**Hand-over after the visit: folding tracked electric stretcher**

The customer is a rescue service company that runs evacuation teams and builds and mends its field equipment in its own workshop. Today four people carry each casualty over ground that no vehicle can cross. They want a low electric stretcher on tracks, which one operator steers on foot by radio and which folds for transport.

**What it must do**
- Carry one lying casualty with kit, 200 kg in all, on a bed at least 1.65 m long and no more than 300 mm above the ground.
- Pass a 650 mm opening, and fit open into a 2.1 m load space.
- Fold and open without tools, to stand on 700 x 650 mm of floor and under 900 mm high.
- Weigh no more than 60 kg, so that two people can lift it.
- Climb 10 degrees at 3.5 km/h fully loaded, and stand on 25 degrees without power.
- Turn on the spot on earth and grass.
- Run for one hour fully loaded on level ground. A spent battery is changed in the field without tools.
- Obey from 20 m, and stop if the signal is lost. The casualty, or a helper at his head, must also be able to stop it.
- If it dies, it must still roll by hand. Their tow ropes end in a shackle with a 20 mm pin and pull with 1,000 N.

**Where it works**
- Mud, rain and wet snow. Teams wash it down with a hose.

**Numbers**
- 60 a year.
- Materials and work: 6,000 euros each. One-off tooling for the whole series: 5,000 euros.
- Their workshop must be able to straighten, weld and re-bearing it with ordinary stock.

**Design reasoning**

## A long bed on a short floor

The bed needs 1.65 m and the folded machine gets 0.7 m, so folding decides the layout. Slopes decide the track length: a casualty's centre lies about 350 mm up, and on 25 degrees it shifts by 350 x tan 25° = 163 mm.

| Choice | Option | Result at the brief's limits |
|---|---|---|
| Fold | One hinge in the middle | 1,650 / 2 = 825 mm, over 700 |
| | Rigid tracked centre, hinged ends | In 700 mm, 244 mm high tracks leave 456 mm between axles. On 25 degrees only 228 - 163 = 65 mm is left before it tips |
| | **Lazy tongs** | 723 mm between axles open, 224 folded; 198 mm left on the slope |
| Frame | Welded 6061 tube | About 110 MPa beside a weld x 770 mm³ = 85 N m, against 170 needed |
| | **Welded S355 tube** | About 270 N m; the customer can weld it |
| Drive | Direct motor in each wheel | A 115 x 25 motor gives 4.3 N m; 37 N m needs nine in a row, 225 mm, in an 80 mm wheel |
| | Motor and chain on each side | Open chains in mud |
| | **Two geared motors in a drum between the wheels** | Sealed, and the drum is also the axle |

## Tongs that carry 200 kg

Links 188 mm from pivot to pivot lie at 16 degrees when open and about 73 when the rollers meet. End links of 180 and 195 mm lift the tips. The inner links are welded in pairs to cross tubes, which carry the bed; the outer links ride on their pins. The machine is 1,832 mm long and 580 wide, with the bed at 242 mm.

I estimate 80 N m in a middle link at rest and 170 at peak motor torque, still to be proved by a load test. The weakest section of the long links is at an outer link's 14 mm bush hole: about 730 mm³ x 355 MPa = 259 N m. Shocks aren't in the estimate: at the 3 g taken for the wheels, 3 x 80 = 240 N m leaves little, and with the 90 that peak motor torque adds, 330 passes 259. The real shocks have to be measured, and tubes and pins thickened unless they prove small enough.

A link rises 52 mm from its middle to its end, so 170 N m means about 3.3 kN at an end pivot. A middle crossing takes both ends' forces, 6.6 kN. On an 11.7 mm journal with an 11 mm lever that is about 460 MPa, too much for S355. The four crossings that also carry rollers therefore get 42CrMo4 pins, pressed in and never welded.

## One rail that guards, opens and locks

Something must hold the tongs open, tension the tracks and keep the casualty off them. One folding rail on each side does the first two, and the third only in part so far. It turns on the top pivots over the wheels, and its knee is pushed down onto a grooved rest.

The casualty's weight opens the tongs with 1,962 / (2 x tan 16°) = 3,420 N, or 1,710 N a side. The track, with 500 N in each run, closes them with 1,000 N. Fully loaded, the rail is in tension and the knee stays on its rest. With less than about 117 kg on the bed, the track wins and tries to lift the knee. The lock pin, 36 mm above a knee that stands 8 mm off the straight line, then takes up to 1,000 x 8 / 36 = 222 N. A second hole catches the pin when folded. Slots make the rail 5 mm longer or shorter, which sets the track's tension.

## Torque at each track

The laden machine is taken at 252 kg, with rolling resistance at a tenth of its weight. The belt's middle runs at a radius of 110.5 mm.

| Case | Needed per track | Available |
|---|---|---|
| Level | 247 N / 2 x 0.1105 = 14 N m | 4.3 x 10 x 0.95 = 41 N m rated |
| 10 degrees | 673 N / 2 x 0.1105 = 37 N m | 41 N m rated |
| Standing on 25 degrees | 1,045 N / 2 x 0.1105 = 58 N m | 8 x 10 = 80 N m brake |

One planetary stage gives 1 + 108 / 12 = 10 to 1. At 940 rpm the track runs at 3.9 km/h. A 12-tooth sun would be undercut, so its profile is shifted by 0.35.

The wheel shaft runs on two 6004 bearings, 46 mm between centres, with the track 59 mm beyond the outer one. At 3 g a wheel sees 1,854 N down and 1,000 N of track pull, together 2,106 N. The shaft bends with 124 N m, or 158 MPa at 20 mm diameter. The outer bearing takes 4.8 kN, against a static rating of about 5 kN. As the 3 g is assumed, that is too close: the real shocks have to be measured, or a stronger bearing fitted.

An 8 mm linch pin drives each wheel: 114 N m / 20 mm / 50 mm² = 113 MPa in shear. Pulled by hand, it frees the wheel from gears and brake. The tow eye, with a 25 mm hole, sits on the idler axle.

## Tracks driven by friction and teeth

Smooth belts run on pneumatic tyres. With a friction coefficient of 0.5, half a turn and 500 N in each run, a tyre passes about 655 N by tension alone. The climb needs 337 N and standing on 25 degrees 523 N. At a wet 0.25 only about 370 N is left, plus what the weight on the tyre adds: head uphill, 198 / 723 x 1,120 x 0.25 = 77 N. On a wet 25 degrees, friction alone would let the machine slide off with the casualty. The outer bead ring of each drive wheel therefore has teeth that push the track's guide horns. The cleats stand 49.8 mm apart, and 14 of them make 697 mm, against 694 round the belt's middle: so there are 14 teeth, with about 8 mm of play on each side of a horn.

The taut track squeezes the tyre by 1 mm, which then feeds about 7 mm less track in each turn than 14 cleats need. After little more than one turn the play is used up, and the teeth push all the time, without help from friction. The motors' peak of 114 N m, or 1,032 N at the belt, then puts at least 1,032 x 110.5 / 92.5 = 1,233 N on the teeth; whether teeth and rubber horns stand that, and how fast they wear, is to be tested. Both taper, to drop together when the tongs open. If a horn lands on a tooth, the slack track is pushed along by hand.

## Made without moulds

A mould for the wheel rim alone could use up the 5,000 euros, so everything made in-house comes from bar, tube, sheet and cloth.

| Pieces | Material | Process and what it asks |
|---|---|---|
| Links, cross tubes | S355 | Sawn, coped, drilled; 3 mm vents for welding |
| Welded pins, eyes | S355 | Turned; eyes finished after welding |
| Frame plates, knee plates | S355 | Laser cut |
| Roller pins, shafts, ring gears, planet pins | 42CrMo4 | Turned; sun hobbed, with a 10 mm neck for the hob; ring's teeth cut on a gear shaper |
| Planets | 16MnCr5 | Hobbed, case-hardened, seat ground |
| Pivot bushes | Phosphor bronze | Turned |
| Drum rings, idler and rotor hubs | 6061-T6 | Turned; spigots centre the rings |
| Drive hubs | 7075-T6 | Turned, hard anodised |
| Rails, boxes | 5052-H32 | Laser cut, folded; box corners sealed, not welded |
| Rims, bead rings, toothed rings | PA6 | Turned and milled from cast stock |
| Rollers, caps | Acetal | Turned and milled |
| Drum shims | Stainless 304 | Laser cut |
| Bed | Fabric | Cut hot, sewn flat |

Motors, brakes, controllers, pack, tracks, tyres, bearings, seals, lock plungers and switchgear are bought.

## Water and moving leads

The drum has spigoted, sealed joints and a lip seal on each shaft. The boxes have gaskets and breathers. All ten motor, sensor and brake leads leave through a potted 25 mm neck straight into the control box, which hangs on the same frame, so none crosses a pivot. Only the battery cable and the stop lead do; the battery cable lies in an S of 50 mm radius that curls further as the tongs fold. The aerial stands outside the metal box.

The stop button is on the left head rail, in series with the contactor and brake coils: pressing it cuts the drives and closes the brakes. The receiver has a failsafe, and without its pulses the mixer board stops and brakes.

## Assembly and field service

1. Weld and coat the frames, then press in bushes and roller pins.
2. Build the drum, slide it into its forked plates with 2 mm to spare, shim and screw it.
3. Fit the control box over the neck, plug in and close it.
4. Join the tongs; fit rails, rollers and wheels.
5. Close the tongs a little, loop on the tracks with their horns between the teeth, and push the knees down.
6. Lay on the bed and slide in the battery.

One wing screw frees the battery. It slides footward off its plug and is lowered.

## Check against the brief

- **200 kg:** to be tested; the link moments are estimates, still without shocks.
- **Bed:** met, 1,832 mm long (least 1,650) and 242 mm high (most 300).
- **Opening and load space:** met, 580 mm of 650 and 1,832 mm of 2,100.
- **Folded size:** to be tested. The frame is estimated at 610 x 580 x 815 mm, but about 1 m of slack track a side must be tucked in.
- **Folding without tools:** met by hand-drawn plungers; the opening push, about 120 N a side, is to be tested, and so is whether the horns drop between the teeth each time.
- **60 kg:** to be weighed. The target mass is 45 kg; I estimate about 52.
- **Climb at 3.5 km/h:** 3.9 calculated, to be tested; deep mud exceeds the rated torque, and how long the motors bear that heat has to be worked out.
- **Standing on 25 degrees:** the brakes suffice; belt grip in the wet does not, with 447 N of 523. The teeth have to hold the other 76 N, and are to be tested. The ground must also grip at tan 25° = 0.47; whether the cleats reach that in mud and wet snow, or need another shape, isn't shown.
- **Turning on earth:** to be tested with teeth. With even ground pressure and friction of 0.6 it takes about 76 N m a track, more than belt tension alone passes. Hard ground, where only the wheels press, is worse: there the tracks slip first, at 0.6 x 1,236 x 0.1105 + 14 = 96 N m, within the motors' peak of 114. It should still turn on the spot there, slowly, because a slipping track also holds less sideways: its 0.6 x 1,236 = 742 N of grip splits at right angles into 620 N of push and 408 N of drag, and 620 x 476 mm between the tracks balances 408 x 723 mm between the axles. That is to be tested on hard earth.
- **One hour:** 540 Wh less 50 kept for downhill braking, at an estimated 400 W, gives 1.2 h; to be tested.
- **Battery change:** met on firm ground, where the box, 65 mm high, passes under the tow eye at 99. Once the tracks sink in by more than 34 mm it can't, so another way out is needed for deep mud.
- **Radio reach and signal loss:** to be tested.
- **Stop at the head:** met for a helper; whether a strapped casualty can reach the button is to be tested.
- **Rolling by hand:** met on level ground, with a push of 247 N fully loaded; missed on a slope, where it has no brakes once the pins are out and can run someone down. The drive wheels need a hand brake that holds 58 x 260 / 252 = 60 N m a track with the pins out, enough for a machine of 60 kg. What it grips, and how one lever works both wheels and still folds, has to be worked out.
- **Towing:** met; the 25 mm hole takes the 20 mm pin, and 1,000 N puts about 42 MPa into the idler axle, of 355.
- **Mud, rain and hosing:** to be tested.
- **Workshop repair:** met for frame and bearings: S355 and standard sizes.
- **Cost:** not costed. At 60 a year, materials and work must be priced against 6,000 euros each, and jigs and any track tooling against 5,000. Turned plastics, laser-cut sheet, standard bearings and steel tube serve it.

Two more points are open: the cloth is only 293 mm wide, so the shoulders overhang it and the arms lie over the rails, and the drum hangs 54 mm above the ground. The customer must be asked what width and ground clearance the teams need. A hand can slip onto a running track, or between its horns and the teeth, so the rails must shield the tracks and head wheels, yet still fold and pass the 650 mm opening. That need is missed: the rails reach 250 mm from the middle and the tracks 290, and at the head the tracks run 68 mm past the rails. A shelf out to 290 mm would leave the lock knobs 65 mm deep in a 40 mm slot above the track, so how the locks are then drawn has to be worked out with it.

## Not yet safe to release

The hand brake and the wider rails are still missing from the model below, and both hold up its release. Together with any thicker tubes and pins or stronger bearings, they may add 60 - 52 = 8 kg.

design.py (build123d, millimetres) builds the pieces and their assembly, and ends with product, the parts list, where each made piece names the folder of its shop programs. Its other words: bodies: what moves as one, the first standing still; joins: how the copies of a body hold; joints: a tree, each at 0 in the pose drawn; flexible: thin and springy; stops: copies that meet at the end of a range; loops: pins that close a linkage; couples: gears, screws, belts and cables; rolls: how it runs on the floor; cables: drawn only; order: each copy with the way it comes from, and how far; show: about six seconds of the product at work; along: threaded on before the wire is fixed; slings: cloth or cord fast to two bodies; carries: the load of its use; yearly: how many are made in a year; spec: the ratings, loads, sizes and flows of such a product; drives: what moves each axis; tools: tool points with their payload. Part 1 of 4:

FILE: design.py
"""Folding tracked electric stretcher: lazy tongs on two rubber tracks, driven from a geared drum between the head wheels."""
import math
from collections import defaultdict

from build123d import *


# X runs from foot to head. A size that ends in _Y is a distance from the middle plane.
SIDES = {"right": -1, "left": 1}

# Tracks
TYRE_D, TYRE_W, TYRE_WALL, TYRE_SHOULDER = 216, 80, 4, 9
TRACK_Y, TRACK_W, BELT_W, BELT_T = 238, 104, 82, 5
CLEATS, CLEAT_L, CLEAT_T = 43, 24, 9
CLEAT_START = -6.5  # along the lower run, so that the horns are drawn between the drive wheels' teeth
HORN_H, HORN_TIP_L, HORN_TIP_T = 21, 11, 6
RIVET_SPAN, RIVET_HEAD_D, RIVET_HEAD_H = 42, 11, 2.3
RIVET_GROOVE_W, RIVET_GROOVE_H = 14, 3  # in tyres and rollers, for the rivet heads
AXLE_Z = TYRE_D / 2 + BELT_T + CLEAT_T
TRACK_INSIDE = 2118  # it squeezes the tyres by 1 mm, and is drawn on the free tyres

# Tongs
LINK, SLOPE = 188, 16  # from pivot to pivot, and the angle of the links when open
RAIL, BRACE = 180, 195  # the upper and the lower end link
STEP, RISE = LINK * math.cos(math.radians(SLOPE)), LINK * math.sin(math.radians(SLOPE))
TIP_DROP = (RAIL**2 - BRACE**2 + 4 * RISE**2) / (4 * RISE)
TIP_SLOPE = math.degrees(math.asin(TIP_DROP / RAIL))
LONG_TUBE, SHORT_TUBE = (20, 2.5, 3), (15, 1.5, 2.5)  # side, wall and corner radius
LAYER = LONG_TUBE[0]
ROLLER_TUBE = (LAYER, 3, 3.5)  # thicker, for the links that carry the rollers
INNER_Y, COLLAR, BUSH_FLANGE = 125, 2, 1
COLLAR_Y = INNER_Y + LAYER
JOURNAL_Y = COLLAR_Y + COLLAR
OUTER_Y = JOURNAL_Y + BUSH_FLANGE
PIVOT_D, PIVOT_PLAY, END_PLAY, ROOT_BLEND = 12, 0.3, 0.3, 0.6  # the play takes 0.7 degrees of weld pull
BUSH_D, BUSH_FLANGE_D, BUSH_L = 14, 20, LAYER + 2 * BUSH_FLANGE
JOURNAL = (PIVOT_D - PIVOT_PLAY, BUSH_L + END_PLAY)
JOURNAL_END_Y = JOURNAL_Y + JOURNAL[1]
CROSS_D, CROSS_WALL, PLUG_L = 28, 1.5, 12
AXLE_D, AXLE_WALL, SPINDLE_PLUG_L = 35, 2, 20
PLUG_HOLLOW, BOSS_HOLLOW, SPINDLE_HOLLOW = (20, 9), (16, 16), (24, 14)  # diameter and depth
EYE_D, IDLER_EYE_D, DRIVE_EYE_D = 24, 36, 64
IDLER_BUSH, DRIVE_BUSH = (25, 28, LAYER), (50, 55, LAYER)  # bore, outside, length
PIN_PROUD, PIN_HOLE_D = 2, 12.1  # a pin stands out of its link for the weld
VENT_D, VENT_AT = 3, 100  # lets the air out of a tube that is welded shut
WHEEL_WASHER_T, PIVOT_WASHER_T, AXLE_WASHER_T, ROLLER_WASHER_T, SHIM_T = 1.6, 2, 2, 3, 1
PRESS, GROUND_PRESS, SEAT = 0.05, 0.025, 0.01  # interference on a diameter: turned, ground, and of a ball bearing
SLIP, CLOSE, HUB_PLAY = 0.05, 0.03, 0.08  # play on a diameter; a drive hub's anodising takes 0.03 of it
PITCH = {3: 0.5, 4: 0.7, 5: 0.8, 6: 1, 8: 1.25}
CLEAR = {3: 3.4, 4: 4.5, 5: 5.5, 6: 6.6, 8: 9}
PIVOT_THREAD, ROLLER_THREAD, AXLE_THREAD, PLATE_THREAD = (8, 13), (6, 13), (8, 17), (8, 13)  # blind: size and depth
HUB_THREAD, BRAKE_THREAD, KNEE_THREAD = 6, 5, 8  # tapped through

# Guard rails, along X and up from the middle cross tube. Each keeps the casualty off a track, and is the knee brace that holds the tongs open.
GUARD_T, GUARD_BEND_R, GUARD_TOP, GUARD_BOTTOM, GUARD_CORNER = 3, 3, 62, -16, 10
GUARD_Y, WING_END_Y, WING_CORNER = JOURNAL_END_Y + SHIM_T, 250, 40
GUARD_FOOT_END, GUARD_HEAD_END, GUARD_GAP = -385, 416, 8
GUARD_PIVOT_D, GUARD_BUSH_D, GUARD_WASHER_D = 16, 18, 30
GUARD_END_Y = GUARD_Y + GUARD_T + END_PLAY
KNEE, KNEE_PLATE_T, KNEE_EDGE, KNEE_CORNER, KNEE_TAIL_R, REST_D = (60, 8), 5, 12, 8, 45, 13  # the knee stops on its rest 8 mm short of straight
REST_L, REST_FLANGE_D, REST_RIM_D, REST_LAND, REST_BORE = 13, 24, 36, 0.8, 8.5  # the rest is a spool, whose flanges hold the knee sideways
REST_SCREW, REST_SINK_D = (8, 20), 17.92  # countersunk, ISO 10642
CLAMP_SCREWS, TAKE_UP = ((-63, 20), (-28, 20)), 5  # slots make a rail so much longer or shorter, which tensions its track
REST_CUT = ((-30, GUARD_BOTTOM), (-10, 13))  # clears the middle pivot, and the other half when folded
LOCK_AT, LOCK_PIN_D, LOCK_DRAW, LOCK_SLOT = 36, 6, 6, (9, 6.3)  # an index plunger above the knee catches open and folded
LOCK_PLAY = 0.6  # beside the pin, so that it also catches when the taut track has arched the tongs and lifted the rest
LOCK_THREAD, LOCK_HEX, LOCK_KNOB, LOCK_NUT, LOCK_GAP = (12, 1.5, 20), (14, 7), (25, 24), (18, 6), 0.3

# Ball bearings, all with two rubber seals: bore, outside, width, outside of the inner ring
WHEEL_BEARING, ROTOR_BEARING, SMALL_BEARING, ROLLER_BEARING = (20, 42, 12, 27), (15, 32, 9, 20.4), (10, 30, 9, 16.4), (10, 26, 8, 15.1)
WHEEL_SEAT_D, ROTOR_BEARING_SEAT_D, ROLLER_SEAT_D = WHEEL_BEARING[1] - SEAT, ROTOR_BEARING[1] - SEAT, ROLLER_BEARING[1] - 0.15  # still tight in warm, wet acetal

# Rollers
ROLLER_D, ROLLER_W, ROLLER_BORE, ROLLER_EDGE = 112, 76, 100, 2
ROLLER_Y = TRACK_Y - ROLLER_W / 2
ROLLER_SEAT_Y, ROLLER_SEAT_L, ROLLER_LIP = TRACK_Y - ROLLER_BEARING[2], 2 * ROLLER_BEARING[2], (22, 3)  # two bearings side by side under the track's middle
POCKETS, POCKET_AT, POCKET_D, POCKET_DEPTH = 6, 33, 28, 16  # lighten the web
CAP_D, CAP_T = 104, 2
CAP_NECK, CAP_BARB, CAP_CATCH, CAP_WALL = 7, 3, 0.6, 1.2
CAP_SLITS, CAP_SLIT_W, PRY_NOTCH = 8, 4, (10, 2)

# Wheels
RIM_D, RIM_BORE, FLANGE_D, FLANGE_T, RING_T = 156, 136, 170, 5, 6
RIM_Y = TRACK_Y - TYRE_W / 2 - FLANGE_T
RING_Y = TRACK_Y + TYRE_W / 2
RING_SCREWS, RING_PCD, RING_BOSS_D, RING_PILOT, RING_SINK = 10, 146, 16, (3.3, 19), (9, 2.5)
DRIVE_TEETH, TOOTH_ROOT, TOOTH_TIP, TOOTH_SPAN = 14, (79, 18), (98, 8), (2, 12)  # radius and width at root and tip; the span, from the rim outward, clears the belt's edge
RIM_WELL = (17, 46, 148)  # between the bead seats: start, width and diameter
DISH_Y, DISH_T = 204, 10
WINDOWS, WINDOW_AT, WINDOW_D = 5, 53, 19
VALVE_ANGLE, VALVE_D, VALVE_AT, VALVE_L, VALVE_SLOT = 18, 8, 57, 26, (10, 46)
HUB_D, HUB_FLANGE_D, HUB_FLANGE_T, HUB_PCD, HUB_END_Y, HUB_RECESS = 50, 84, 9, 70, 227, 2
DISH_SLEEVE_D, DISH_HOLE_D = 12, 11.8  # the wheel screws clamp metal sleeves, not the nylon
DISH_BORE = HUB_D + 0.3
HUB_Y = DISH_Y - HUB_FLANGE_T
SPINDLE_END_Y = HUB_END_Y - HUB_RECESS - 0.5
HUB_NECK_D, HUB_NECK_Y, HUB_NECK_END_Y = 32, 221, 238
HUB_PIN, HUB_PIN_HEAD, HUB_PIN_Y = (8, 40), (14, 5), 229  # a cross pin, h11, drives each wheel, which runs free without it
HUB_CLIP_WIRE, HUB_CLIP_PAST = 2, 25  # its bow snaps so many degrees past the middle of the hub
IDLER_Y = 179
SHOULDER_D, SPACER_D = 36, 26  # between the wheel bearings
WHEEL_SPACER = HUB_END_Y - HUB_RECESS - IDLER_Y - 2 * WHEEL_BEARING[2]

# Drive drum, from the middle outward
DRUM_D, DRUM_BORE, DRUM_PCD, DRUM_SCREWS, DRUM_THREAD = 135, 115, 125, 6, (5, 14)
SLEEVE_Y, SPIGOT, SHIELD_T = 49, 1.5, 2.5
WIRE_WAY_D, WIRE_WAY_Y = 126, 29  # round the brakes
REAR_SHIELD_Y, BARREL_Y = SLEEVE_Y - SPIGOT, SLEEVE_Y + SHIELD_T
BEARING_BOSS_D, BEARING_LIP_D = 42, 26
REAR_BEARING_Y, FRONT_BEARING_Y = 50, 81
STATOR_Y, BARREL_END_Y, BARREL_LIP_D = 88, 97, 112
STACK, STATOR_BORE, WINDING_H, WINDING_D, AIR_GAP, MAGNET_BORE = 25, 87, 6.5, (89.6, 109.4), 0.6, 72
STATOR_SLOTS, POLES, LEAD_D, LEAD_L = 24, 28, 2.6, 1.5
LEAD_AT, LEAD_ANGLES, LEAD_HOLE_AT, LEAD_HOLE_D = sum(WINDING_D) / 4, (165, 180, 195), 51, 7
MAGNET_L = STACK + 4
MOTOR_RATED, MOTOR_PEAK, MOTOR_RPM, GEAR_EFFICIENCY = 4.3, 12, 940, 0.95  # N m, and rpm at rated torque on 36 V: 3.9 km/h uphill, 4.2 on the level
ROTOR_Y, ROTOR_FLOAT = STATOR_Y - STACK - 2, 0.2  # the float keeps the drum's tolerances off the bearings
ROTOR_JOURNAL_D, ROTOR_SEAT_D, ROTOR_COLLAR_D, ROTOR_WEB, ROTOR_POCKET_D, ROTOR_RIM = ROTOR_BEARING[0] + SEAT, 17, 20, 17, 64, (78, 2)
BRAKE_D, BRAKE_L, BRAKE_PCD, BRAKE_BORE, BRAKE_HUB, BRAKE_DISC, BRAKE_ARMATURE = 103, 42.8, 90, 14, (30, 20), (79, 7), 6
BRAKE_SLEEVE, BRAKE_OUTLET = (9, 5.3), 20  # round each screw; its leads, from the back
FRICTION_T, FRICTION_D, FRICTION_EAR_D = 1.5, 86, 14
BRAKE_Y = REAR_SHIELD_Y - FRICTION_T
CLIP_GROOVE, WHEEL_CLIP_GROOVE, CLIP_EDGE = (13.4, 1.1), (19, 1.3), 2  # DIN 471 for a 14 and a 20 mm shaft
WHEEL_CLIP_Y = HUB_NECK_END_Y + END_PLAY + SHIM_T
SHAFT_END_Y = WHEEL_CLIP_Y + WHEEL_CLIP_GROOVE[1] + CLIP_EDGE
ROTOR_SHAFT_Y = BRAKE_Y - BRAKE_HUB[1] - CLIP_GROOVE[1] - CLIP_EDGE
ROTOR_KEY = (5, 12, 3, 2.3)  # DIN 6885: width, length, depth in the shaft and in the hub
BRAKE_KEY_Y, ROTOR_KEY_Y = BRAKE_Y - BRAKE_HUB[1] / 2, ROTOR_Y + ROTOR_WEB / 2
MODULE, SUN_TEETH, PLANET_TEETH, PLANETS, SHIFT, BACKLASH = 1, 12, 48, 3, 0.35, 0.08
RING_TEETH = SUN_TEETH + 2 * PLANET_TEETH
RATIO, PLANET_AT = 1 + RING_TEETH / SUN_TEETH, MODULE * (SUN_TEETH + PLANET_TEETH) / 2
RING_GEAR_Y, RING_GEAR_W, RING_GEAR_RECESS = 100, 18, 2
PLANET_Y, PLANET_W, SUN_W, SUN_NECK_D = 103, 12, 13, 10
PLANET_BORE, PLANET_PIN_D = SMALL_BEARING[1] - SEAT, 8
SUN_Y = PLANET_Y - (SUN_W - PLANET_W) / 2
CARRIER_Y, CARRIER_D, CARRIER_T, PLANET_PIN_HEAD = PLANET_Y + PLANET_W + SHIM_T, 80, 9, (14, 2)
CASE_FLANGE_Y, CASE_FACE_Y, CASE_BOSS_D, CASE_ROOM_D = 128, 136, 114, 86
CARRIER_WINDOW_AT, CARRIER_WINDOW_D = 26, 20
NOSE_BEARING_Y = 127
NOSE_SPACER = 34
SEAL_SLEEVE, SEAL = (25, 10), (25, 42, 7)
NOSE_END_Y, FORK_W = HUB_Y - 1.5, DRIVE_BUSH[0] + 0.5
PLATE_T, PLATE_D, PLATE_PCD, PLATE_ANGLES, PLATE_EAR, PLATE_NOTCH_AT = 4, 122, 98, (-120, -40, 40, 120), (125, 40), 70
PLATE_Y = CASE_FACE_Y + SHIM_T  # the drum goes in with 2 mm to spare, and shims of 0.5 to 1.5 mm close the gaps
NECK_D, NECK_HOLE_D, NECK_WALL, NECK_FROM, NECK_L, NECK_RISE = 25, 25.1, 2, 59, 59, 10
NECK_LEADS, NECK_LEAD_AT, NECK_SEAL_L = 10, 7, 15
LINK_CAP_T = 3  # closes the drive link in the axle plate's notch
TOW_AT, TOW_D, TOW_HOLE, TOW_ROOT = 50, 45, 25, 28

# Boxes: length along X, height, and the middle of the floor's underside
BOX_W, SHEET, BEND_R, BOX_FLANGE, BOX_SEAM = 240, 2, 2, 18, 0.2
LID_T, LID_SCREW_OUT, LID_SCREW_SPAN = 3, 11, 105
FOAM_T, FOAM_SET, LID_STOP_D, PAD_T, PACK_GRIP = 4, 2.5, 7, 2, 14  # the gasket, free and squeezed down to its stops
SCREW_SEAL_T = 1  # under each screw through a floor
HANGER_T, HANGER_EDGE = 3, 13
BOX_SHIFT = BOX_W / 2 + HANGER_T - INNER_Y  # a box slides in on four studs with 4 mm of side play, and one screw draws it to the right hanger
STUD_D, STUD_L, STUD_SLOT_W = 12, 10, 12.4
BATTERY_BOX, BATTERY_BOX_AT, BATTERY_DRAW = (160, 50), (50, 128), 110
CONTROL_BOX, CONTROL_BOX_AT = (140, 74), (540, 106)
BATTERY_MOUNTS, CONTROL_MOUNTS = ((20, 38), (-40, 38), (-68, 20)), ((-52, 24), (36, 24), (-12, 42))  # in the side walls: the leading stud, the other, and the screw
BATTERY_WELD, CONTROL_WELD = (22, 112), (85, 172)  # along the link
PACK, PACK_AT = (148, 184, 46), 13
CABLE_WAY_Y, CHARGE_Y, BATTERY_PORT_Z, SOCKET_D, OUTLET_D = 97, 91, 25, 16, 28
OUTLET_TAIL, OUTLET_FLANGE, OUTLET_NOSE, POWER_PLUG_L, SOCKET_TAIL, SOCKET_FLANGE = 12, (34, 3), (24, 12), 62, 19, (20, 4)
PLUG_MOUTH_L, PLUG_THREAD_L, PLUG_HOLE_D, PLUG_BRACKET_D = 18, 14, 29, 42
BREATHER_D, BATTERY_BREATHER_X, CONTROL_BREATHER_AT = 12, 55, 100
FUSE_AT, FUSE_SPAN, CONTACTOR_SPAN, CONTROLLER_SPAN = (0, -92), 56, 50, 80  # their fixing screws
PANEL_Z, PANEL_HOLE, STOP_AT, KEY_AT, GAUGE_AT, AERIAL_AT, AERIAL_D = 45, 22.3, 0, -58, 58, -100, 6.35
CONTACTS_DEEP = 47  # behind the panel's front
CONTROLLER, CONTROLLER_AT = (56, 96, 22), (34, 56)
SOCKETS, SOCKET_X, SOCKET_H = {"phases": (-29, 18), "sensors": (-13, 9), "command": (0, 9), "power": (27, 20)}, -20, 7  # keyed, on a controller: place and width
CONTACTOR, CONTACTOR_AT = (40, 38, 42), (-32, 58)
MINUS_POST, MINUS_POST_AT = (20, 26, 12), (-12, 100)  # insulator's diameter and height, and its stud's length
SUPPLY_GLAND, STOP_GLAND, SUPPLY_Z = (20, 25, 27), (12, 15, 21), 54  # thread, spanner size and height
GLAND_L, PANEL_SEAL_T, LOOP_R = 8, 1, 50
STOP_ALONG, STOP_Y, STOP_BRACKET_W, STOP_CASE, STOP_LEAD_AT = 115, 192, 44, (30, 34), 27  # the stop button, on the left head rail
GROMMET_HOLE, GROMMET_BORE, GROMMET_LIP = 30, 24, (37, 2.2)  # the neck squeezes its wall by a sixth
BOARD, BOARD_AT, BOARD_HOLES, BOARD_HOLE_D, STANDOFF = (56, 72, 1.6), (-32, -56), (48, 64), 3.2, 12
RECEIVER, RECEIVER_AT = (34, 14, 12), (-40, -103)
PLUG_SERIES = {"PH": (2, 5.5), "XH": (2.5, 7), "Micro-Fit": (3, 8.5), "VH": (3.96, 11), "NV": (5, 14)}  # JST and Molex headers: pitch and height
# Place on the board and series. Plugs with unlike pins differ in pitch or in their number of ways, so that their leads can't be swapped
PLUGS = {"supply": (-21, 20, "NV"), "contactor": (-21, 9, "PH"), "left brake": (-21, -2, "XH"), "right brake": (-21, -13, "XH"), "receiver": (0, -30, "XH"),
         "stop": (21, 22, "Micro-Fit"), "key": (21, 12, "VH"), "gauge": (21, 3, "PH"), "left controller": (21, -7, "XH"), "right controller": (21, -19, "XH")}
POWER_D, STOP_LEAD_D, CORE_D, PHASE_D, SIGNAL_D, WIRE_D = 11, 5, 4.4, 3.2, 3, 1.8

# Bed
CLOTH, SLEEVE_W, SLEEVE_EAR, SLEEVE_LAP, SEAM_AT, SEAM_GAP = 1, 2 * INNER_Y - 0.4, 82, 50, 28, 0.1
TAPE_T = 2  # hook and loop, closed
TIP_SCREWS, TIP_SCREW_ANGLE, TIP_WASHER_T = (-VENT_AT, 0, VENT_AT), 30, 1  # across the bed, and round the tube from the cloth's line
BED_W, SKIRT, SKIRT_GAP, SKIRT_TAPER = 2 * (COLLAR_Y + CLOTH + 0.3), 38, 22, 60
BED_Z = AXLE_Z + 2 * RISE + CROSS_D / 2 + CLOTH
STRAP_W, STRAP_T, STRAP_AT, STRAP_SLANT, STRAP_TAIL = 50, 1, 56, 15, 75
STRAP_FOLDS, STRAP_REACH = 5, 136  # 1.7 m to go round the casualty, stowed in folds across the bed
STRAP_H = 3 * STRAP_T * STRAP_FOLDS
BUCKLE_SPAN, BUCKLE_PLUG, BUCKLE_BAR, BUCKLE_W, BUCKLE_T = 72, 22, 4, 58, 9

LOW, HIGH = (Align.CENTER, Align.CENTER, Align.MIN), (Align.CENTER, Align.CENTER, Align.MAX)


# ---------------------------------------------------------------- Sketches that several pieces share

def polar(radius, angle):
    return radius * math.cos(math.radians(angle)), radius * math.sin(math.radians(angle))


def stepped(*steps, edge=0.5, bore=False):
    """The (radius, z) line of a turned surface from its (diameter, length) steps, with a lead-in on every edge."""
    way, line, z = -1 if bore else 1, [], 0
    for k, (d, length) in enumerate(steps):
        for near, end, inward in ((k - 1, z, 1), (k + 1, z + length, -1)):
            proud = way * (d - steps[near][0]) / 2 if 0 <= near < len(steps) else 4 * edge
            lead = round(min(edge, proud / 4, length / 4), 1) if proud > 1 else 0
            corner = [(d / 2 - way * lead, end), (d / 2, end + inward * lead)] if lead else [(d / 2, end)]
            line += corner[::inward]
        z += length
    return line


def half_section(outside, inside=None):
    inside = inside or [(0, outside[0][1]), (0, outside[-1][1])]
    with BuildSketch(Plane.XZ) as section:
        Polygon(*outside, *inside[::-1], align=None)
    return section.sketch


def sleeve_lines(outside, bore, length, edge=0.5):
    return stepped((outside, length), edge=edge), stepped((bore, length), edge=edge, bore=True)


def blended(line, d):
    """A turned line whose journal of that diameter runs into its collar with a blend."""
    k = [2 * r for r, _ in line].index(d)
    r, z = line[k]
    return [*line[:k], (r + ROOT_BLEND, z), (r, z + ROOT_BLEND), *line[k + 1:]]


def bush_lines(bore, outside, flange):
    lead = ROOT_BLEND + 0.2
    return stepped((flange, BUSH_FLANGE), (outside + PRESS, BUSH_L - BUSH_FLANGE), edge=0.3), [(bore / 2 + lead, 0), (bore / 2, lead), *stepped((bore, BUSH_L), edge=0.3, bore=True)[2:]]


def drill_depth(thread):
    return thread[1] + 3 * PITCH[thread[0]]


def blind_thread(thread):
    """A tapped hole that goes down from z = 0, with the rest of its core hole and the drill's point."""
    size, depth = thread
    core, floor = (size - PITCH[size]) / 2, drill_depth(thread)
    with BuildPart() as hole:
        revolve(half_section([(0, -floor - core * math.tan(math.radians(20))), (core, -floor), (core, -depth), (size / 2, -depth), (size / 2, 0)], [(0, 0)]), Axis.Z)
    return hole.part


def flank(teeth, shift, thin, root, tip):
    """(radius, half angle) of an involute tooth from root to tip; thin is taken off its thickness."""
    pitch, pressure = MODULE * teeth / 2, math.radians(20)
    base = pitch * math.cos(pressure)
    involute = lambda angle: math.tan(angle) - angle
    half = (MODULE * (math.pi / 2 + 2 * shift * math.tan(pressure)) - thin) / (2 * pitch) + involute(pressure)
    start = max(root, base)
    radii = [start + (tip - start) * k / 4 for k in range(5)]
    return [(r, math.degrees(half - involute(math.acos(min(base / r, 1))))) for r in [root] * (root < base) + radii]


def tip_d(teeth, shift):
    return MODULE * (teeth + 2 + 2 * shift)


def gear_outline(teeth, side, turn=0):
    with BuildSketch() as outline:
        with BuildLine():
            for k in range(teeth):
                middle = turn + k * 360 / teeth
                up, down = [polar(r, middle - a) for r, a in side], [polar(r, middle + a) for r, a in side[::-1]]
                Spline(*up)
                Line(up[-1], down[0])
                Spline(*down)
                Line(down[-1], polar(side[0][0], middle + 360 / teeth - side[0][1]))
        make_face()
    return outline.sketch


def spur_outline(teeth, shift):
    tip = tip_d(teeth, shift) / 2
    return gear_outline(teeth, flank(teeth, shift, BACKLASH, tip - 2.25 * MODULE, tip))


def keyseat(key, shaft_d, z):
    """The floor of a closed keyway on a shaft's +X side."""
    with BuildSketch(Plane((shaft_d / 2 - key[2], 0, z), x_dir=(0, 0, 1), z_dir=(1, 0, 0))) as seat:
        SlotOverall(key[1], key[0])
    return seat.sketch


def keyway(key, bore):
    with BuildSketch() as way:
        Rectangle(bore / 2 + key[3], key[0], align=(Align.MIN, Align.CENTER))
    return way.sketch


# ---------------------------------------------------------------- Tongs

def make_round_tube(d, wall, vents):
    with BuildPart() as tube:
        with BuildSketch():
            Circle(d / 2)
            Circle(d / 2 - wall, mode=Mode.SUBTRACT)
        extrude(amount=COLLAR_Y, both=True)
        with BuildSketch(Plane.YZ):
            with Locations(*[(0, z) for z in vents]):
                Circle(VENT_D / 2)
        extrude(amount=-d, mode=Mode.SUBTRACT)
    return tube.part


def make_cross_tube():
    """At the tips its vents look upward, and take the screws of the cloth."""
    return make_round_tube(CROSS_D, CROSS_WALL, TIP_SCREWS)


def make_idler_axle():
    return make_round_tube(AXLE_D, AXLE_WALL, [VENT_AT])


# Each link: its tube, the distance between its end pivots, what its two ends are coped to, and its middle hole.
LINKS = {
    "Middle link": (ROLLER_TUBE, 2 * LINK, EYE_D, CROSS_D, PIVOT_D),
    "Foot link": (LONG_TUBE, 2 * LINK, EYE_D, CROSS_D, PIN_HOLE_D),
    "Idler link": (ROLLER_TUBE, 2 * LINK, AXLE_D, CROSS_D, PIVOT_D),
    "Drive link": (LONG_TUBE, 2 * LINK, None, CROSS_D, PIN_HOLE_D),
    "Outer link": (LONG_TUBE, 2 * LINK, EYE_D, EYE_D, BUSH_D),
    "Idler stay": (LONG_TUBE, 2 * LINK, IDLER_EYE_D, EYE_D, BUSH_D),
    "Drive stay": (LONG_TUBE, 2 * LINK, DRIVE_EYE_D, EYE_D, BUSH_D),
    "Foot rail": (SHORT_TUBE, RAIL, CROSS_D, CROSS_D, None),
    "Foot brace": (SHORT_TUBE, BRACE, EYE_D, EYE_D, None),
    "Head rail": (SHORT_TUBE, RAIL, EYE_D, EYE_D, None),
    "Head brace": (SHORT_TUBE, BRACE, EYE_D, CROSS_D, None),
}


def make_link(tube, span, first_d, last_d, hole):
    """A square tube along X from its first pivot; its pivots run along Z."""
    side, wall, corner = tube
    start = 0 if first_d else PLATE_NOTCH_AT + LINK_CAP_T
    with BuildPart() as link:
        with BuildSketch(Plane.YZ.offset(start)):
            RectangleRounded(side, side, corner)
            RectangleRounded(side - 2 * wall, side - 2 * wall, corner - wall, mode=Mode.SUBTRACT)
        extrude(amount=span - start)
        for x, d in ((0, first_d), (span, last_d), (span / 2, hole)):
            if d:
                with Locations((x, 0)):
                    Cylinder(d / 2, side, mode=Mode.SUBTRACT)
        with Locations((span - VENT_AT, 0)):
            Cylinder(VENT_D / 2, side, align=HIGH, mode=Mode.SUBTRACT)
    return link.part


def make_middle_link():
    return make_link(*LINKS["Middle link"])


def make_foot_link():
    return make_link(*LINKS["Foot link"])


def make_idler_link():
    return make_link(*LINKS["Idler link"])


def make_drive_link():
    return make_link(*LINKS["Drive link"])


def make_outer_link():
    return make_link(*LINKS["Outer link"])


def make_idler_stay():
    return make_link(*LINKS["Idler stay"])


def make_drive_stay():
    return make_link(*LINKS["Drive stay"])


def make_foot_rail():
    return make_link(*LINKS["Foot rail"])


def make_foot_brace():
    return make_link(*LINKS["Foot brace"])


def make_head_rail():
    return make_link(*LINKS["Head rail"])


def make_head_brace():
    return make_link(*LINKS["Head brace"])


PLUG_SHANK = (CROSS_D - 2 * CROSS_WALL - 0.2, PLUG_L), (CROSS_D, COLLAR)
GUARD_JOURNAL = (GUARD_PIVOT_D - PIVOT_PLAY, GUARD_END_Y - JOURNAL_Y)
ROLLER_PIN_Y, ROLLER_STEP_Y = INNER_Y + 0.5, ROLLER_SEAT_Y - 1
TUBE_PLUG = blended(stepped(*PLUG_SHANK, JOURNAL), JOURNAL[0])
GUARD_PLUG = blended(stepped(*PLUG_SHANK, GUARD_JOURNAL), GUARD_JOURNAL[0])
PIVOT_BOSS = blended(stepped((EYE_D, LAYER + COLLAR), JOURNAL), JOURNAL[0])
PIVOT_PIN = blended(stepped((PIVOT_D, PIN_PROUD + LAYER), (BUSH_FLANGE_D, COLLAR), JOURNAL), JOURNAL[0])
ROLLER_PIN = blended(stepped((PIVOT_D + PRESS, COLLAR_Y - ROLLER_PIN_Y), (BUSH_FLANGE_D, COLLAR), (JOURNAL[0], ROLLER_STEP_Y - JOURNAL_Y), (ROLLER_BEARING[0], ROLLER_SEAT_Y + ROLLER_SEAT_L - ROLLER_STEP_Y)), JOURNAL[0])
IDLER_SPINDLE = stepped((AXLE_D - 2 * AXLE_WALL - 0.2, SPINDLE_PLUG_L), (AXLE_D, COLLAR), (IDLER_BUSH[0] - SLIP, IDLER_Y - JOURNAL_Y), (WHEEL_BEARING[0], SPINDLE_END_Y - IDLER_Y))
LINK_EYE = sleeve_lines(EYE_D, BUSH_D, LAYER)
GUARD_EYE = sleeve_lines(EYE_D, GUARD_BUSH_D, LAYER)
IDLER_EYE = sleeve_lines(IDLER_EYE_D, IDLER_BUSH[1], LAYER)
DRIVE_EYE = sleeve_lines(DRIVE_EYE_D, DRIVE_BUSH[1], LAYER)
PIVOT_BUSH = bush_lines(PIVOT_D, BUSH_D, BUSH_FLANGE_D)
GUARD_BUSH = bush_lines(GUARD_PIVOT_D, GUARD_BUSH_D, EYE_D)


def make_pin(outside, thread, hollow=None):
    with BuildPart() as pin:
        revolve(half_section(outside), Axis.Z)
        with Locations((0, 0, outside[-1][1])):
            add(blind_thread(thread), mode=Mode.SUBTRACT)
        if hollow:
            Cylinder(hollow[0] / 2, hollow[1], align=LOW, mode=Mode.SUBTRACT)
    return pin.part


def make_ring(outside, inside):
    with BuildPart() as ring:
        revolve(half_section(outside, inside), Axis.Z)
    return ring.part


def make_tube_plug():
    return make_pin(TUBE_PLUG, PIVOT_THREAD, PLUG_HOLLOW)


def make_guard_plug():
    return make_pin(GUARD_PLUG, PIVOT_THREAD)


def make_pivot_boss():
    return make_pin(PIVOT_BOSS, PIVOT_THREAD, BOSS_HOLLOW)


def make_pivot_pin():
    return make_pin(PIVOT_PIN, PIVOT_THREAD)


def make_roller_pin():
    """Pressed into its link up to the collar, and screwed from the inside."""
    with BuildPart() as pin:
        add(make_pin(ROLLER_PIN, ROLLER_THREAD))
        add(blind_thread(ROLLER_THREAD), rotation=(180, 0, 0), mode=Mode.SUBTRACT)
    return pin.part


def make_idler_spindle():
    return make_pin(IDLER_SPINDLE, AXLE_THREAD, SPINDLE_HOLLOW)


def make_link_eye():
    return make_ring(*LINK_EYE)


def make_guard_eye():
    return make_ring(*GUARD_EYE)


def make_idler_eye():
    return make_ring(*IDLER_EYE)


def make_drive_eye():
    return make_ring(*DRIVE_EYE)


def make_pivot_bush():
    return make_ring(*PIVOT_BUSH)


def make_guard_bush():
    return make_ring(*GUARD_BUSH)


def make_axle_plate():
    """A fork that takes the drum's nose; its ear straddles the drive link."""
    reach, width = PLATE_EAR
    with BuildPart() as plate:
        with BuildSketch() as outline:
            Circle(PLATE_D / 2)
            Polygon(polar(PLATE_D / 2, -70), (reach, -width / 2), (reach, width / 2), polar(PLATE_D / 2, 70), align=None)
            Circle(FORK_W / 2, mode=Mode.SUBTRACT)
            Rectangle(PLATE_D, FORK_W, align=(Align.MAX, Align.CENTER), mode=Mode.SUBTRACT)
            with Locations((PLATE_NOTCH_AT, 0)):
                Rectangle(reach, LAYER + 0.2, align=(Align.MIN, Align.CENTER), mode=Mode.SUBTRACT)
            fillet(outline.vertices().group_by(Axis.X)[0], 3)
            with Locations(*PLATE_HOLES):
                Circle(CLEAR[PLATE_THREAD[0]] / 2, mode=Mode.SUBTRACT)
        extrude(amount=PLATE_T)
    return plate.part


def make_drum_shim():
    """Open the other way than the axle plate, so that it follows the drum in."""
    with BuildPart() as shim:
        with BuildSketch() as outline:
            Circle(CASE_BOSS_D / 2)
            Circle(FORK_W / 2, mode=Mode.SUBTRACT)
            Rectangle(CASE_BOSS_D, FORK_W, align=(Align.MIN, Align.CENTER), mode=Mode.SUBTRACT)
            fillet(outline.vertices().group_by(Axis.X)[-1], 2)
            with Locations(*PLATE_HOLES):
                Circle(CLEAR[PLATE_THREAD[0]] / 2, mode=Mode.SUBTRACT)
        extrude(amount=SHIM_T)
    return shim.part


def make_link_cap():
    with BuildPart() as cap:
        with BuildSketch():
            RectangleRounded(LAYER, LAYER, LONG_TUBE[2])
        extrude(amount=LINK_CAP_T)
    return cap.part


def axle_lug(reach, head_d, root):
    """The outline of a lug that is saddled on the idler axle and runs along X."""
    flare = math.asin(head_d / 2 / math.hypot(reach, root / 2)) - math.atan2(root / 2, reach)
    x, y = polar(head_d / 2, 90 + math.degrees(flare))
    with BuildSketch() as outline:
        Polygon((0, -root / 2), (reach + x, -y), (reach + x, y), (0, root / 2), align=None)
        with Locations((reach, 0)):
            Circle(head_d / 2)
        Circle(AXLE_D / 2, mode=Mode.SUBTRACT)
        fillet(outline.vertices().group_by(Axis.X)[0], 1)
    return outline.sketch


def make_tow_eye():
    with BuildPart() as eye:
        extrude(axle_lug(TOW_AT, TOW_D, TOW_ROOT), PLATE_T)
        with Locations((TOW_AT, 0)):
            Hole(TOW_HOLE / 2)
    return eye.part


def make_hanger(corners, mounts):
    """A plate with a slot for a box's two studs and a hole for its screw; its origin is the link's lower pivot."""
    leading, other, screw = mounts
    with BuildPart() as hanger:
        with BuildSketch() as outline:
            Polygon(*corners, align=None)
            with Locations(leading):
                Rectangle(LINK, STUD_SLOT_W, align=(Align.MIN if other[0] > leading[0] else Align.MAX, Align.CENTER), mode=Mode.SUBTRACT)
            fillet([corner for corner in outline.vertices() if math.dist((corner.X, corner.Y), leading) > STUD_SLOT_W], 3)
            with Locations(leading):
                Circle(STUD_SLOT_W / 2, mode=Mode.SUBTRACT)
            with Locations(screw):
                Circle(CLEAR[6] / 2, mode=Mode.SUBTRACT)
        extrude(amount=HANGER_T)
    return hanger.part


def make_battery_hanger():
    """Its lower jaw runs on as a ledge, on which the box is set before it is pushed home."""
    mounts = [(BATTERY_BOX_AT[0] + x, BATTERY_BOX_AT[1] + z - AXLE_Z) for x, z in BATTERY_MOUNTS]
    (last, row), (first, _), (x, z) = mounts
    return make_hanger([*[polar(along, SLOPE) for along in BATTERY_WELD], (last + HANGER_EDGE, row + HANGER_EDGE), (first - HANGER_EDGE, row + HANGER_EDGE),
                        (first - HANGER_EDGE, row), (x - HANGER_EDGE, row), (x - HANGER_EDGE, z - CLEAR[6])], mounts)


def make_control_hanger():
    mounts = [(CONTROL_BOX_AT[0] + x - 2 * STEP, CONTROL_BOX_AT[1] + z - AXLE_Z) for x, z in CONTROL_MOUNTS]
    (first, row), (last, _), _ = mounts
    jaw = STUD_SLOT_W / 2 + HANGER_EDGE
    return make_hanger([*[polar(along, SLOPE) for along in CONTROL_WELD[::-1]], (first - HANGER_EDGE, row - jaw), (last + HANGER_EDGE, row - jaw), (last + HANGER_EDGE, row + jaw)], mounts)


PLUG_BRACKET_X = BATTERY_BOX_AT[0] + BATTERY_BOX[0] / 2 + OUTLET_FLANGE[1] + PLUG_MOUTH_L


def make_plug_bracket():
    """Holds the plug that the battery slides onto; its foot stands on the inside of the right middle link."""
    foot = (CABLE_WAY_Y - BOX_SHIFT - INNER_Y, AXLE_Z + PLUG_BRACKET_X * RISE / STEP - BATTERY_BOX_AT[1] - BATTERY_PORT_Z)
    with BuildPart() as bracket:
        with BuildSketch():
            Polygon((foot[0], foot[1] + LAYER / 2), (foot[0], foot[1] - LAYER / 2), polar(PLUG_BRACKET_D / 2, 210), (0, PLUG_BRACKET_D / 2), align=None)
            Circle(PLUG_BRACKET_D / 2)
            Circle(PLUG_HOLE_D / 2, mode=Mode.SUBTRACT)
        extrude(amount=HANGER_T)
    return bracket.part


def make_stop_bracket():
    """A shelf on top of the left head rail."""
    with BuildPart() as bracket:
        with BuildSketch() as outline:
            Circle(STOP_BRACKET_W / 2)
            Rectangle(STOP_BRACKET_W, STOP_Y - OUTER_Y - SHORT_TUBE[2], align=(Align.CENTER, Align.MAX))
            fillet(outline.vertices().group_by(Axis.Y)[0], 3)
            Circle(PANEL_HOLE / 2, mode=Mode.SUBTRACT)
        extrude(amount=HANGER_T)
    return bracket.part


# ---------------------------------------------------------------- Guard rails

def knee_angle(span):
    """Between the halves of a rail whose end pivots stand that far apart."""
    foot, head = (math.dist(KNEE, (way * 2 * STEP, 0)) for way in (-1, 1))
    return math.degrees(math.acos((foot**2 + head**2 - span**2) / (2 * foot * head)))


KNEE_TURN = knee_angle(4 * STEP) - knee_angle(2 * ROLLER_D)
LOCK = (KNEE[0], KNEE[1] + LOCK_AT)
GUARD_BEND = GUARD_BEND_R + GUARD_T
WEB_TOP, WING_W = GUARD_TOP - GUARD_BEND, WING_END_Y - GUARD_Y - GUARD_BEND
# Each half: where it ends at the knee, and where over its wheel.
GUARD_ENDS = {"foot": (KNEE[0] - KNEE_TAIL_R - GUARD_GAP, GUARD_FOOT_END), "head": (KNEE[0] - KNEE_TAIL_R, GUARD_HEAD_END)}
KNEE_SLEEVE = sleeve_lines(JOURNAL[0], KNEE_THREAD + 0.1, GUARD_T + END_PLAY, 0)
REST_FLANGE_Z, REST_LEAD = GUARD_END_Y + KNEE_PLATE_T - JOURNAL_END_Y, PIVOT_WASHER_T - REST_LAND
REST_GROOVE = (PIVOT_WASHER_T, REST_FLANGE_Z - PIVOT_WASHER_T, REST_D)
KNEE_REST = ([(REST_FLANGE_D / 2, 0), (REST_FLANGE_D / 2, REST_FLANGE_Z), (REST_RIM_D / 2, REST_L - REST_LAND), (REST_RIM_D / 2, REST_L)],
             [(REST_BORE / 2, 0), (REST_BORE / 2, REST_L - (REST_SINK_D - REST_BORE) / 2), (REST_SINK_D / 2, REST_L)])


def guard_web(half):
    """The upright face of half a rail."""
    knee_end, end = GUARD_ENDS[half]
    with BuildSketch() as web:
        if half == "foot":
            Polygon((end, WEB_TOP), (end, GUARD_BOTTOM), *REST_CUT, (knee_end, REST_CUT[1][1]), (knee_end, WEB_TOP), align=None)
            fillet(web.vertices().filter_by_position(Axis.Y, GUARD_BOTTOM, WEB_TOP - 1), GUARD_CORNER)
            with Locations(*CLAMP_SCREWS):
                SlotCenterToCenter(2 * TAKE_UP, KNEE_THREAD + PIVOT_PLAY, mode=Mode.SUBTRACT)
        else:
            Polygon((knee_end, WEB_TOP), (knee_end, KNEE[1]), (KNEE[0], GUARD_BOTTOM), (end, GUARD_BOTTOM), (end, WEB_TOP), align=None)
            with Locations(KNEE):
                Circle(KNEE_TAIL_R)
            fillet(web.vertices().filter_by_position(Axis.Y, GUARD_BOTTOM - 1, GUARD_BOTTOM + 1), 3 * GUARD_CORNER)
            with Locations(KNEE):
                Circle(PIVOT_D / 2, mode=Mode.SUBTRACT)
                # Open, the lock pin only keeps the knee from rising; the load pulls the knee onto its rest.
                with Locations(Pos((LOCK_SLOT[0] - LOCK_PIN_D) / 2 - LOCK_PLAY, LOCK_AT), Rot(0, 0, KNEE_TURN) * Pos(0, LOCK_AT)):
                    SlotOverall(*LOCK_SLOT, mode=Mode.SUBTRACT)
        with Locations((math.copysign(2 * STEP, end), 0)):
            Circle(GUARD_PIVOT_D / 2, mode=Mode.SUBTRACT)
    return web.sketch


def guard_wing(half):
    """The shelf over the track, from the bend outward."""
    ends = GUARD_ENDS[half]
    with BuildSketch() as wing:
        with Locations((min(ends), 0)):
            Rectangle(max(ends) - min(ends), WING_W, align=Align.MIN)
        for x, radius in zip(ends, (GUARD_CORNER, WING_CORNER)):
            fillet(wing.vertices().sort_by_distance((x, WING_W))[0], radius)
    return wing.sketch


def make_guard(half, side):
    """Half a rail; y = 0 is the web's inner face."""
    ends = GUARD_ENDS[half]
    with BuildPart() as guard:
        extrude(Plane.XZ * guard_web(half), GUARD_T, dir=(0, 1, 0))
        extrude(Plane.YZ.offset(min(ends)) * bend_section((GUARD_BEND, WEB_TOP), (-1, 1), GUARD_BEND_R, GUARD_T), max(ends) - min(ends), dir=(1, 0, 0))
        extrude(Pos(0, GUARD_BEND, GUARD_TOP) * guard_wing(half), GUARD_T, dir=(0, 0, -1))
        if side < 0:
            mirror(about=Plane.XZ, mode=Mode.REPLACE)
    return guard.part


def make_right_foot_guard():
    return make_guard("foot", SIDES["right"])


def make_left_foot_guard():
    return make_guard("foot", SIDES["left"])


def make_right_head_guard():
    return make_guard("head", SIDES["right"])


def make_left_head_guard():
    return make_guard("head", SIDES["left"])


def make_knee_blank():
    """Its lower edge lands on the rest."""
    (x, z), (last, row) = KNEE, CLAMP_SCREWS[0]
    with BuildPart() as blank:
        with BuildSketch() as outline:
            Polygon((last - KNEE_EDGE, REST_D / 2), (x - 2 * KNEE_EDGE, REST_D / 2), (x - KNEE_EDGE, z - KNEE_EDGE), (x + KNEE_EDGE, z - KNEE_EDGE),
                    (x + KNEE_EDGE, LOCK[1] + KNEE_EDGE), (x - KNEE_EDGE, LOCK[1] + KNEE_EDGE), (x - 3 * KNEE_EDGE, LOCK[1] - KNEE_EDGE / 2), (last - KNEE_EDGE, row + KNEE_EDGE), align=None)
            fillet(outline.vertices(), KNEE_CORNER)
        extrude(amount=KNEE_PLATE_T)
    return blank.part


def make_knee_plate():
    with BuildPart() as plate:
        add(make_knee_blank())
        with Locations(KNEE, *CLAMP_SCREWS):
            Hole(KNEE_THREAD / 2)
        with Locations(LOCK):
            Hole(LOCK_THREAD[0] / 2)
    return plate.part


def make_knee_sleeve():
    return make_ring(*KNEE_SLEEVE)


def make_knee_rest():
    """Closes the middle top pivot. Both flanges are sloped, to lead the knee plate into the groove."""
    start, _, _ = REST_GROOVE
    with BuildPart() as rest:
        revolve(half_section(*KNEE_REST), Axis.Z)
        revolve(groove_section(REST_GROOVE, REST_FLANGE_D), Axis.Z, mode=Mode.SUBTRACT)
        chamfer(rest.edges().filter_by(GeomType.CIRCLE).filter_by_position(Axis.Z, start - 0.1, start + 0.1).sort_by(SortBy.RADIUS)[-1], REST_LEAD)
    return rest.part


def make_lock_body():
    """An index plunger's body, from the end of its thread; its spring is inside."""
    with BuildPart() as body:
        Cylinder(LOCK_THREAD[0] / 2, LOCK_THREAD[2], align=LOW)
        with BuildSketch(Plane.XY.offset(LOCK_THREAD[2])):
            RegularPolygon(LOCK_HEX[0] / 2, 6, major_radius=False)
        extrude(amount=LOCK_HEX[1])
        Hole((LOCK_PIN_D + SLIP) / 2)
    return body.part


def make_lock_pin():
    with BuildPart() as pin:
        with Locations((0, 0, -LOCK_DRAW)):
            Cylinder(LOCK_PIN_D / 2, LOCK_DRAW + LOCK_THREAD[2] + LOCK_HEX[1], align=LOW)
        chamfer(pin.edges().sort_by(Axis.Z)[0], 0.5)
    return pin.part


def make_lock_handle():
    (d, height), seat = LOCK_KNOB, LOCK_THREAD[2] + LOCK_HEX[1]
    with BuildPart() as knob:
        revolve(half_section([(d / 3, seat), (d / 3, seat + height / 3), (d / 2, seat + height / 2), (d / 2, seat + height)]), Axis.Z)
        fillet(knob.edges().group_by(Axis.Z)[-1], d / 4)
    return knob.part


# ---------------------------------------------------------------- Rollers, wheels and tracks

ROLLER_GROOVES = [(TRACK_Y + way * RIVET_SPAN / 2 - RIVET_GROOVE_W / 2 - ROLLER_Y, RIVET_GROOVE_W, ROLLER_D - 2 * RIVET_GROOVE_H) for way in (-1, 1)]  # start, width, diameter

ROLLER_CATCH = (ROLLER_W - CAP_NECK - CAP_BARB - 0.5, CAP_BARB + CAP_CATCH + 0.5, ROLLER_BORE + 2 * CAP_CATCH + 0.2)
ROLLER_HOLLOW = (ROLLER_W - ROLLER_SEAT_L) / 2
ROLLER = stepped((ROLLER_D, ROLLER_W), edge=ROLLER_EDGE), stepped((ROLLER_BORE, ROLLER_HOLLOW - ROLLER_LIP[1]), ROLLER_LIP, (ROLLER_SEAT_D, ROLLER_SEAT_L), (ROLLER_BORE, ROLLER_HOLLOW), bore=True)
ROLLER_POCKETS = [polar(POCKET_AT, k * 360 / POCKETS) for k in range(POCKETS)]
CAP_NECK_D, CAP_H = ROLLER_BORE - 0.1, CAP_BARB + CAP_NECK + CAP_T
CAP_SLOPE = (ROLLER_BORE - CAP_NECK_D) / 2 + CAP_CATCH  # the barb's back lies at 45 degrees, so that the cap can be prised off
CAP_GROOVE = (CAP_BARB + CAP_SLOPE, CAP_NECK - CAP_SLOPE, CAP_NECK_D)
ROLLER_CAP = ([(ROLLER_BORE / 2 - CAP_CATCH / 2, 0), (ROLLER_BORE / 2 + CAP_CATCH, CAP_BARB - 0.5), (ROLLER_BORE / 2 + CAP_CATCH, CAP_H - CAP_T), (CAP_D / 2, CAP_H - CAP_T), (CAP_D / 2, CAP_H - 0.5), (CAP_D / 2 - 0.5, CAP_H)],
              [(CAP_NECK_D / 2 - CAP_WALL, 0), (CAP_NECK_D / 2 - CAP_WALL, CAP_H - CAP_T), (0, CAP_H - CAP_T), (0, CAP_H)])
ROLLER_SPACER_D, ROLLER_SPACER_Y = 15, JOURNAL_END_Y + SHIM_T
ROLLER_SPACER_LINES = sleeve_lines(ROLLER_SPACER_D, PIVOT_D, ROLLER_SEAT_Y - ROLLER_SPACER_Y, 0)
WHEEL_SPACER_LINES = sleeve_lines(SPACER_D, WHEEL_BEARING[0] + 0.2, WHEEL_SPACER)
NOSE_SPACER_LINES = sleeve_lines(SPACER_D, WHEEL_BEARING[0] + 0.2, NOSE_SPACER)
HUB_SCREWS = [polar(HUB_PCD / 2, k * 360 / WINDOWS) for k in range(WINDOWS)]
HUB_FLANGE = (HUB_FLANGE_D, HUB_FLANGE_T)
DRIVE_HUB = stepped(HUB_FLANGE, (HUB_D, HUB_NECK_Y - DISH_Y), (HUB_NECK_D, HUB_NECK_END_Y - HUB_NECK_Y)), stepped((WHEEL_BEARING[0], HUB_NECK_END_Y - HUB_Y), bore=True)
IDLER_HUB = stepped((HUB_D, HUB_Y - IDLER_Y), HUB_FLANGE, (HUB_D, HUB_END_Y - DISH_Y)), stepped((WHEEL_SEAT_D, WHEEL_BEARING[2]), (SHOULDER_D, WHEEL_SPACER), (WHEEL_SEAT_D, WHEEL_BEARING[2] + HUB_RECESS), bore=True)


def groove_section(groove, to_d):
    start, width, d = groove
    return half_section([(max(d, to_d) / 2, start), (max(d, to_d) / 2, start + width)], [(min(d, to_d) / 2, start), (min(d, to_d) / 2, start + width)])


def make_roller():
    with BuildPart() as roller:
        revolve(half_section(*ROLLER), Axis.Z)
        for groove in ROLLER_GROOVES:
            revolve(groove_section(groove, ROLLER_D), Axis.Z, mode=Mode.SUBTRACT)
        revolve(groove_section(ROLLER_CATCH, ROLLER_BORE), Axis.Z, mode=Mode.SUBTRACT)
        with Locations((0, 0, ROLLER_W - ROLLER_HOLLOW)), Locations(*ROLLER_POCKETS):
            Cylinder(POCKET_D / 2, POCKET_DEPTH, align=HIGH, mode=Mode.SUBTRACT)
        with Locations((ROLLER_BORE / 2, 0, ROLLER_W)):
            Box(2 * (ROLLER_D - ROLLER_BORE), *PRY_NOTCH, align=HIGH, mode=Mode.SUBTRACT)
    return roller.part


def make_roller_cap():
    """Its slit skirt snaps into the roller."""
    start, width, d = CAP_GROOVE
    with BuildPart() as cap:
        revolve(half_section(*ROLLER_CAP), Axis.Z)
        revolve(half_section([(CAP_D / 2, CAP_BARB), (CAP_D / 2, start + width)], [(d / 2 + CAP_SLOPE, CAP_BARB), (d / 2, start), (d / 2, start + width)]), Axis.Z, mode=Mode.SUBTRACT)
        with PolarLocations(d / 2, CAP_SLITS):
            Box(2 * CAP_SLIT_W, CAP_SLIT_W, CAP_H - CAP_T, align=LOW, mode=Mode.SUBTRACT)
    return cap.part


def make_roller_spacer():
    return make_ring(*ROLLER_SPACER_LINES)


def make_wheel_spacer():
    return make_ring(*WHEEL_SPACER_LINES)


def make_nose_spacer():
    return make_ring(*NOSE_SPACER_LINES)


def make_drive_hub():
    """Greased, it turns on the wheel shaft when its cross pin is out."""
    with BuildPart() as hub:
        revolve(half_section(*DRIVE_HUB), Axis.Z)
        with Locations(Plane.YZ), Locations((0, HUB_PIN_Y - HUB_Y)):
            Hole(HUB_PIN[0] / 2)
        with Locations(*HUB_SCREWS):
            Hole(HUB_THREAD / 2)
    return hub.part


def make_hub_pin():
    with BuildPart() as pin:
        Cylinder(HUB_PIN[0] / 2, HUB_PIN[1], align=HIGH)
        chamfer(pin.edges().sort_by(Axis.Z)[0], 1)
        Cylinder(HUB_PIN_HEAD[0] / 2, HUB_PIN_HEAD[1], align=LOW)
        with Locations(Plane.YZ), Locations((0, HUB_PIN_HEAD[1] / 2)):
            Hole(HUB_CLIP_WIRE / 2)
    return pin.part


def make_hub_clip():
    """The spring bow in the pin's head, which is also its handle; it is drawn a tenth into the hub."""
    x, z = polar((HUB_NECK_D + HUB_CLIP_WIRE) / 2 - 0.1, -HUB_CLIP_PAST)
    on_leg = lambda height: (x + (height - z + HUB_NECK_D / 2) * math.tan(math.radians(HUB_CLIP_PAST)), height)
    root = (-HUB_PIN_HEAD[0] / 2, HUB_PIN_HEAD[1] / 2)
    with BuildPart() as clip:
        with BuildLine(Plane.XZ) as wire:
            FilletPolyline(root, on_leg(root[1]), on_leg(-28), (19, -36), radius=4)
        with BuildSketch(Plane.YZ.offset(root[0])):
            with Locations((0, root[1])):
                Circle(HUB_CLIP_WIRE / 2)
        sweep(path=wire.line)
    return clip.part


def make_idler_hub():
    with BuildPart() as hub:
        revolve(half_section(*IDLER_HUB), Axis.Z)
        with Locations(*HUB_SCREWS):
            Hole(HUB_THREAD / 2)
    return hub.part


RIM_W, DISH_Z = RING_Y - RIM_Y, DISH_Y - RIM_Y
RIM = (stepped((FLANGE_D, FLANGE_T), (RIM_D, RIM_W - FLANGE_T), edge=1), stepped((RIM_BORE, DISH_Z), (DISH_BORE, DISH_T), (RIM_BORE, RIM_W - DISH_Z - DISH_T), edge=1, bore=True))
RING_HOLES = [polar(RING_PCD / 2, k * 360 / RING_SCREWS) for k in range(RING_SCREWS)]
BEAD_RING = stepped((FLANGE_D, RING_T), edge=1), stepped((RING_PCD - RING_BOSS_D - 1, RING_T), edge=0, bore=True)


def rim_windows():
    with BuildSketch() as windows:
        with PolarLocations(WINDOW_AT, WINDOWS, start_angle=180 / WINDOWS):
            Trapezoid(1.6 * WINDOW_D, WINDOW_D, 65, rotation=90)
        fillet(windows.vertices(), 4)
    return windows.sketch


def make_rim():
    """A deep dish with five windows; the tyre slides on from the open end."""
    with BuildPart() as rim:
        revolve(half_section(*RIM), Axis.Z)
        revolve(groove_section(RIM_WELL, RIM_D), Axis.Z, mode=Mode.SUBTRACT)
        with Locations((0, 0, RIM_W)), Locations(*RING_HOLES):
            Cylinder(RING_PILOT[0] / 2, RING_PILOT[1], align=HIGH, mode=Mode.SUBTRACT)
        with Locations(*HUB_SCREWS):
            Hole(DISH_HOLE_D / 2)
        extrude(rim_windows(), RIM_W, mode=Mode.SUBTRACT)
        with Locations(Rot(0, 0, VALVE_ANGLE) * Pos((RIM_D + RIM_BORE) / 4, 0, RIM_W)):
            Box(RIM_D - RIM_BORE, *VALVE_SLOT, align=HIGH, mode=Mode.SUBTRACT)
    return rim.part


def ring_opening():
    with BuildSketch() as opening:
        Circle(RIM_BORE / 2)
        with Locations(*RING_HOLES):
            Circle(RING_BOSS_D / 2, mode=Mode.SUBTRACT)
        fillet([corner for corner in opening.vertices() if abs(Vector(corner).length - RIM_BORE / 2) < 0.01], 4)
    return opening.sketch


def make_bead_ring():
    with BuildPart() as ring:
        revolve(half_section(*BEAD_RING), Axis.Z)
        extrude(ring_opening(), RING_T, mode=Mode.SUBTRACT)
        with Locations((0, 0, RING_T)), Locations(*RING_HOLES):
            CounterBoreHole(CLEAR[4] / 2, RING_SINK[0] / 2, RING_SINK[1])
    return ring.part


def make_toothed_ring():
    """The drive wheels' bead ring, with teeth that push the track's outer horns."""
    (root, root_w), (end, end_w), (near, far) = TOOTH_ROOT, TOOTH_TIP, TOOTH_SPAN
    with BuildPart() as ring:
        add(make_bead_ring())
        with BuildSketch(Plane.XY.offset(near)):
            with PolarLocations(0, DRIVE_TEETH):
                Polygon((root, -root_w / 2), (end, -end_w / 2), (end, end_w / 2), (root, root_w / 2), align=None)
        extrude(amount=far - near)
    return ring.part
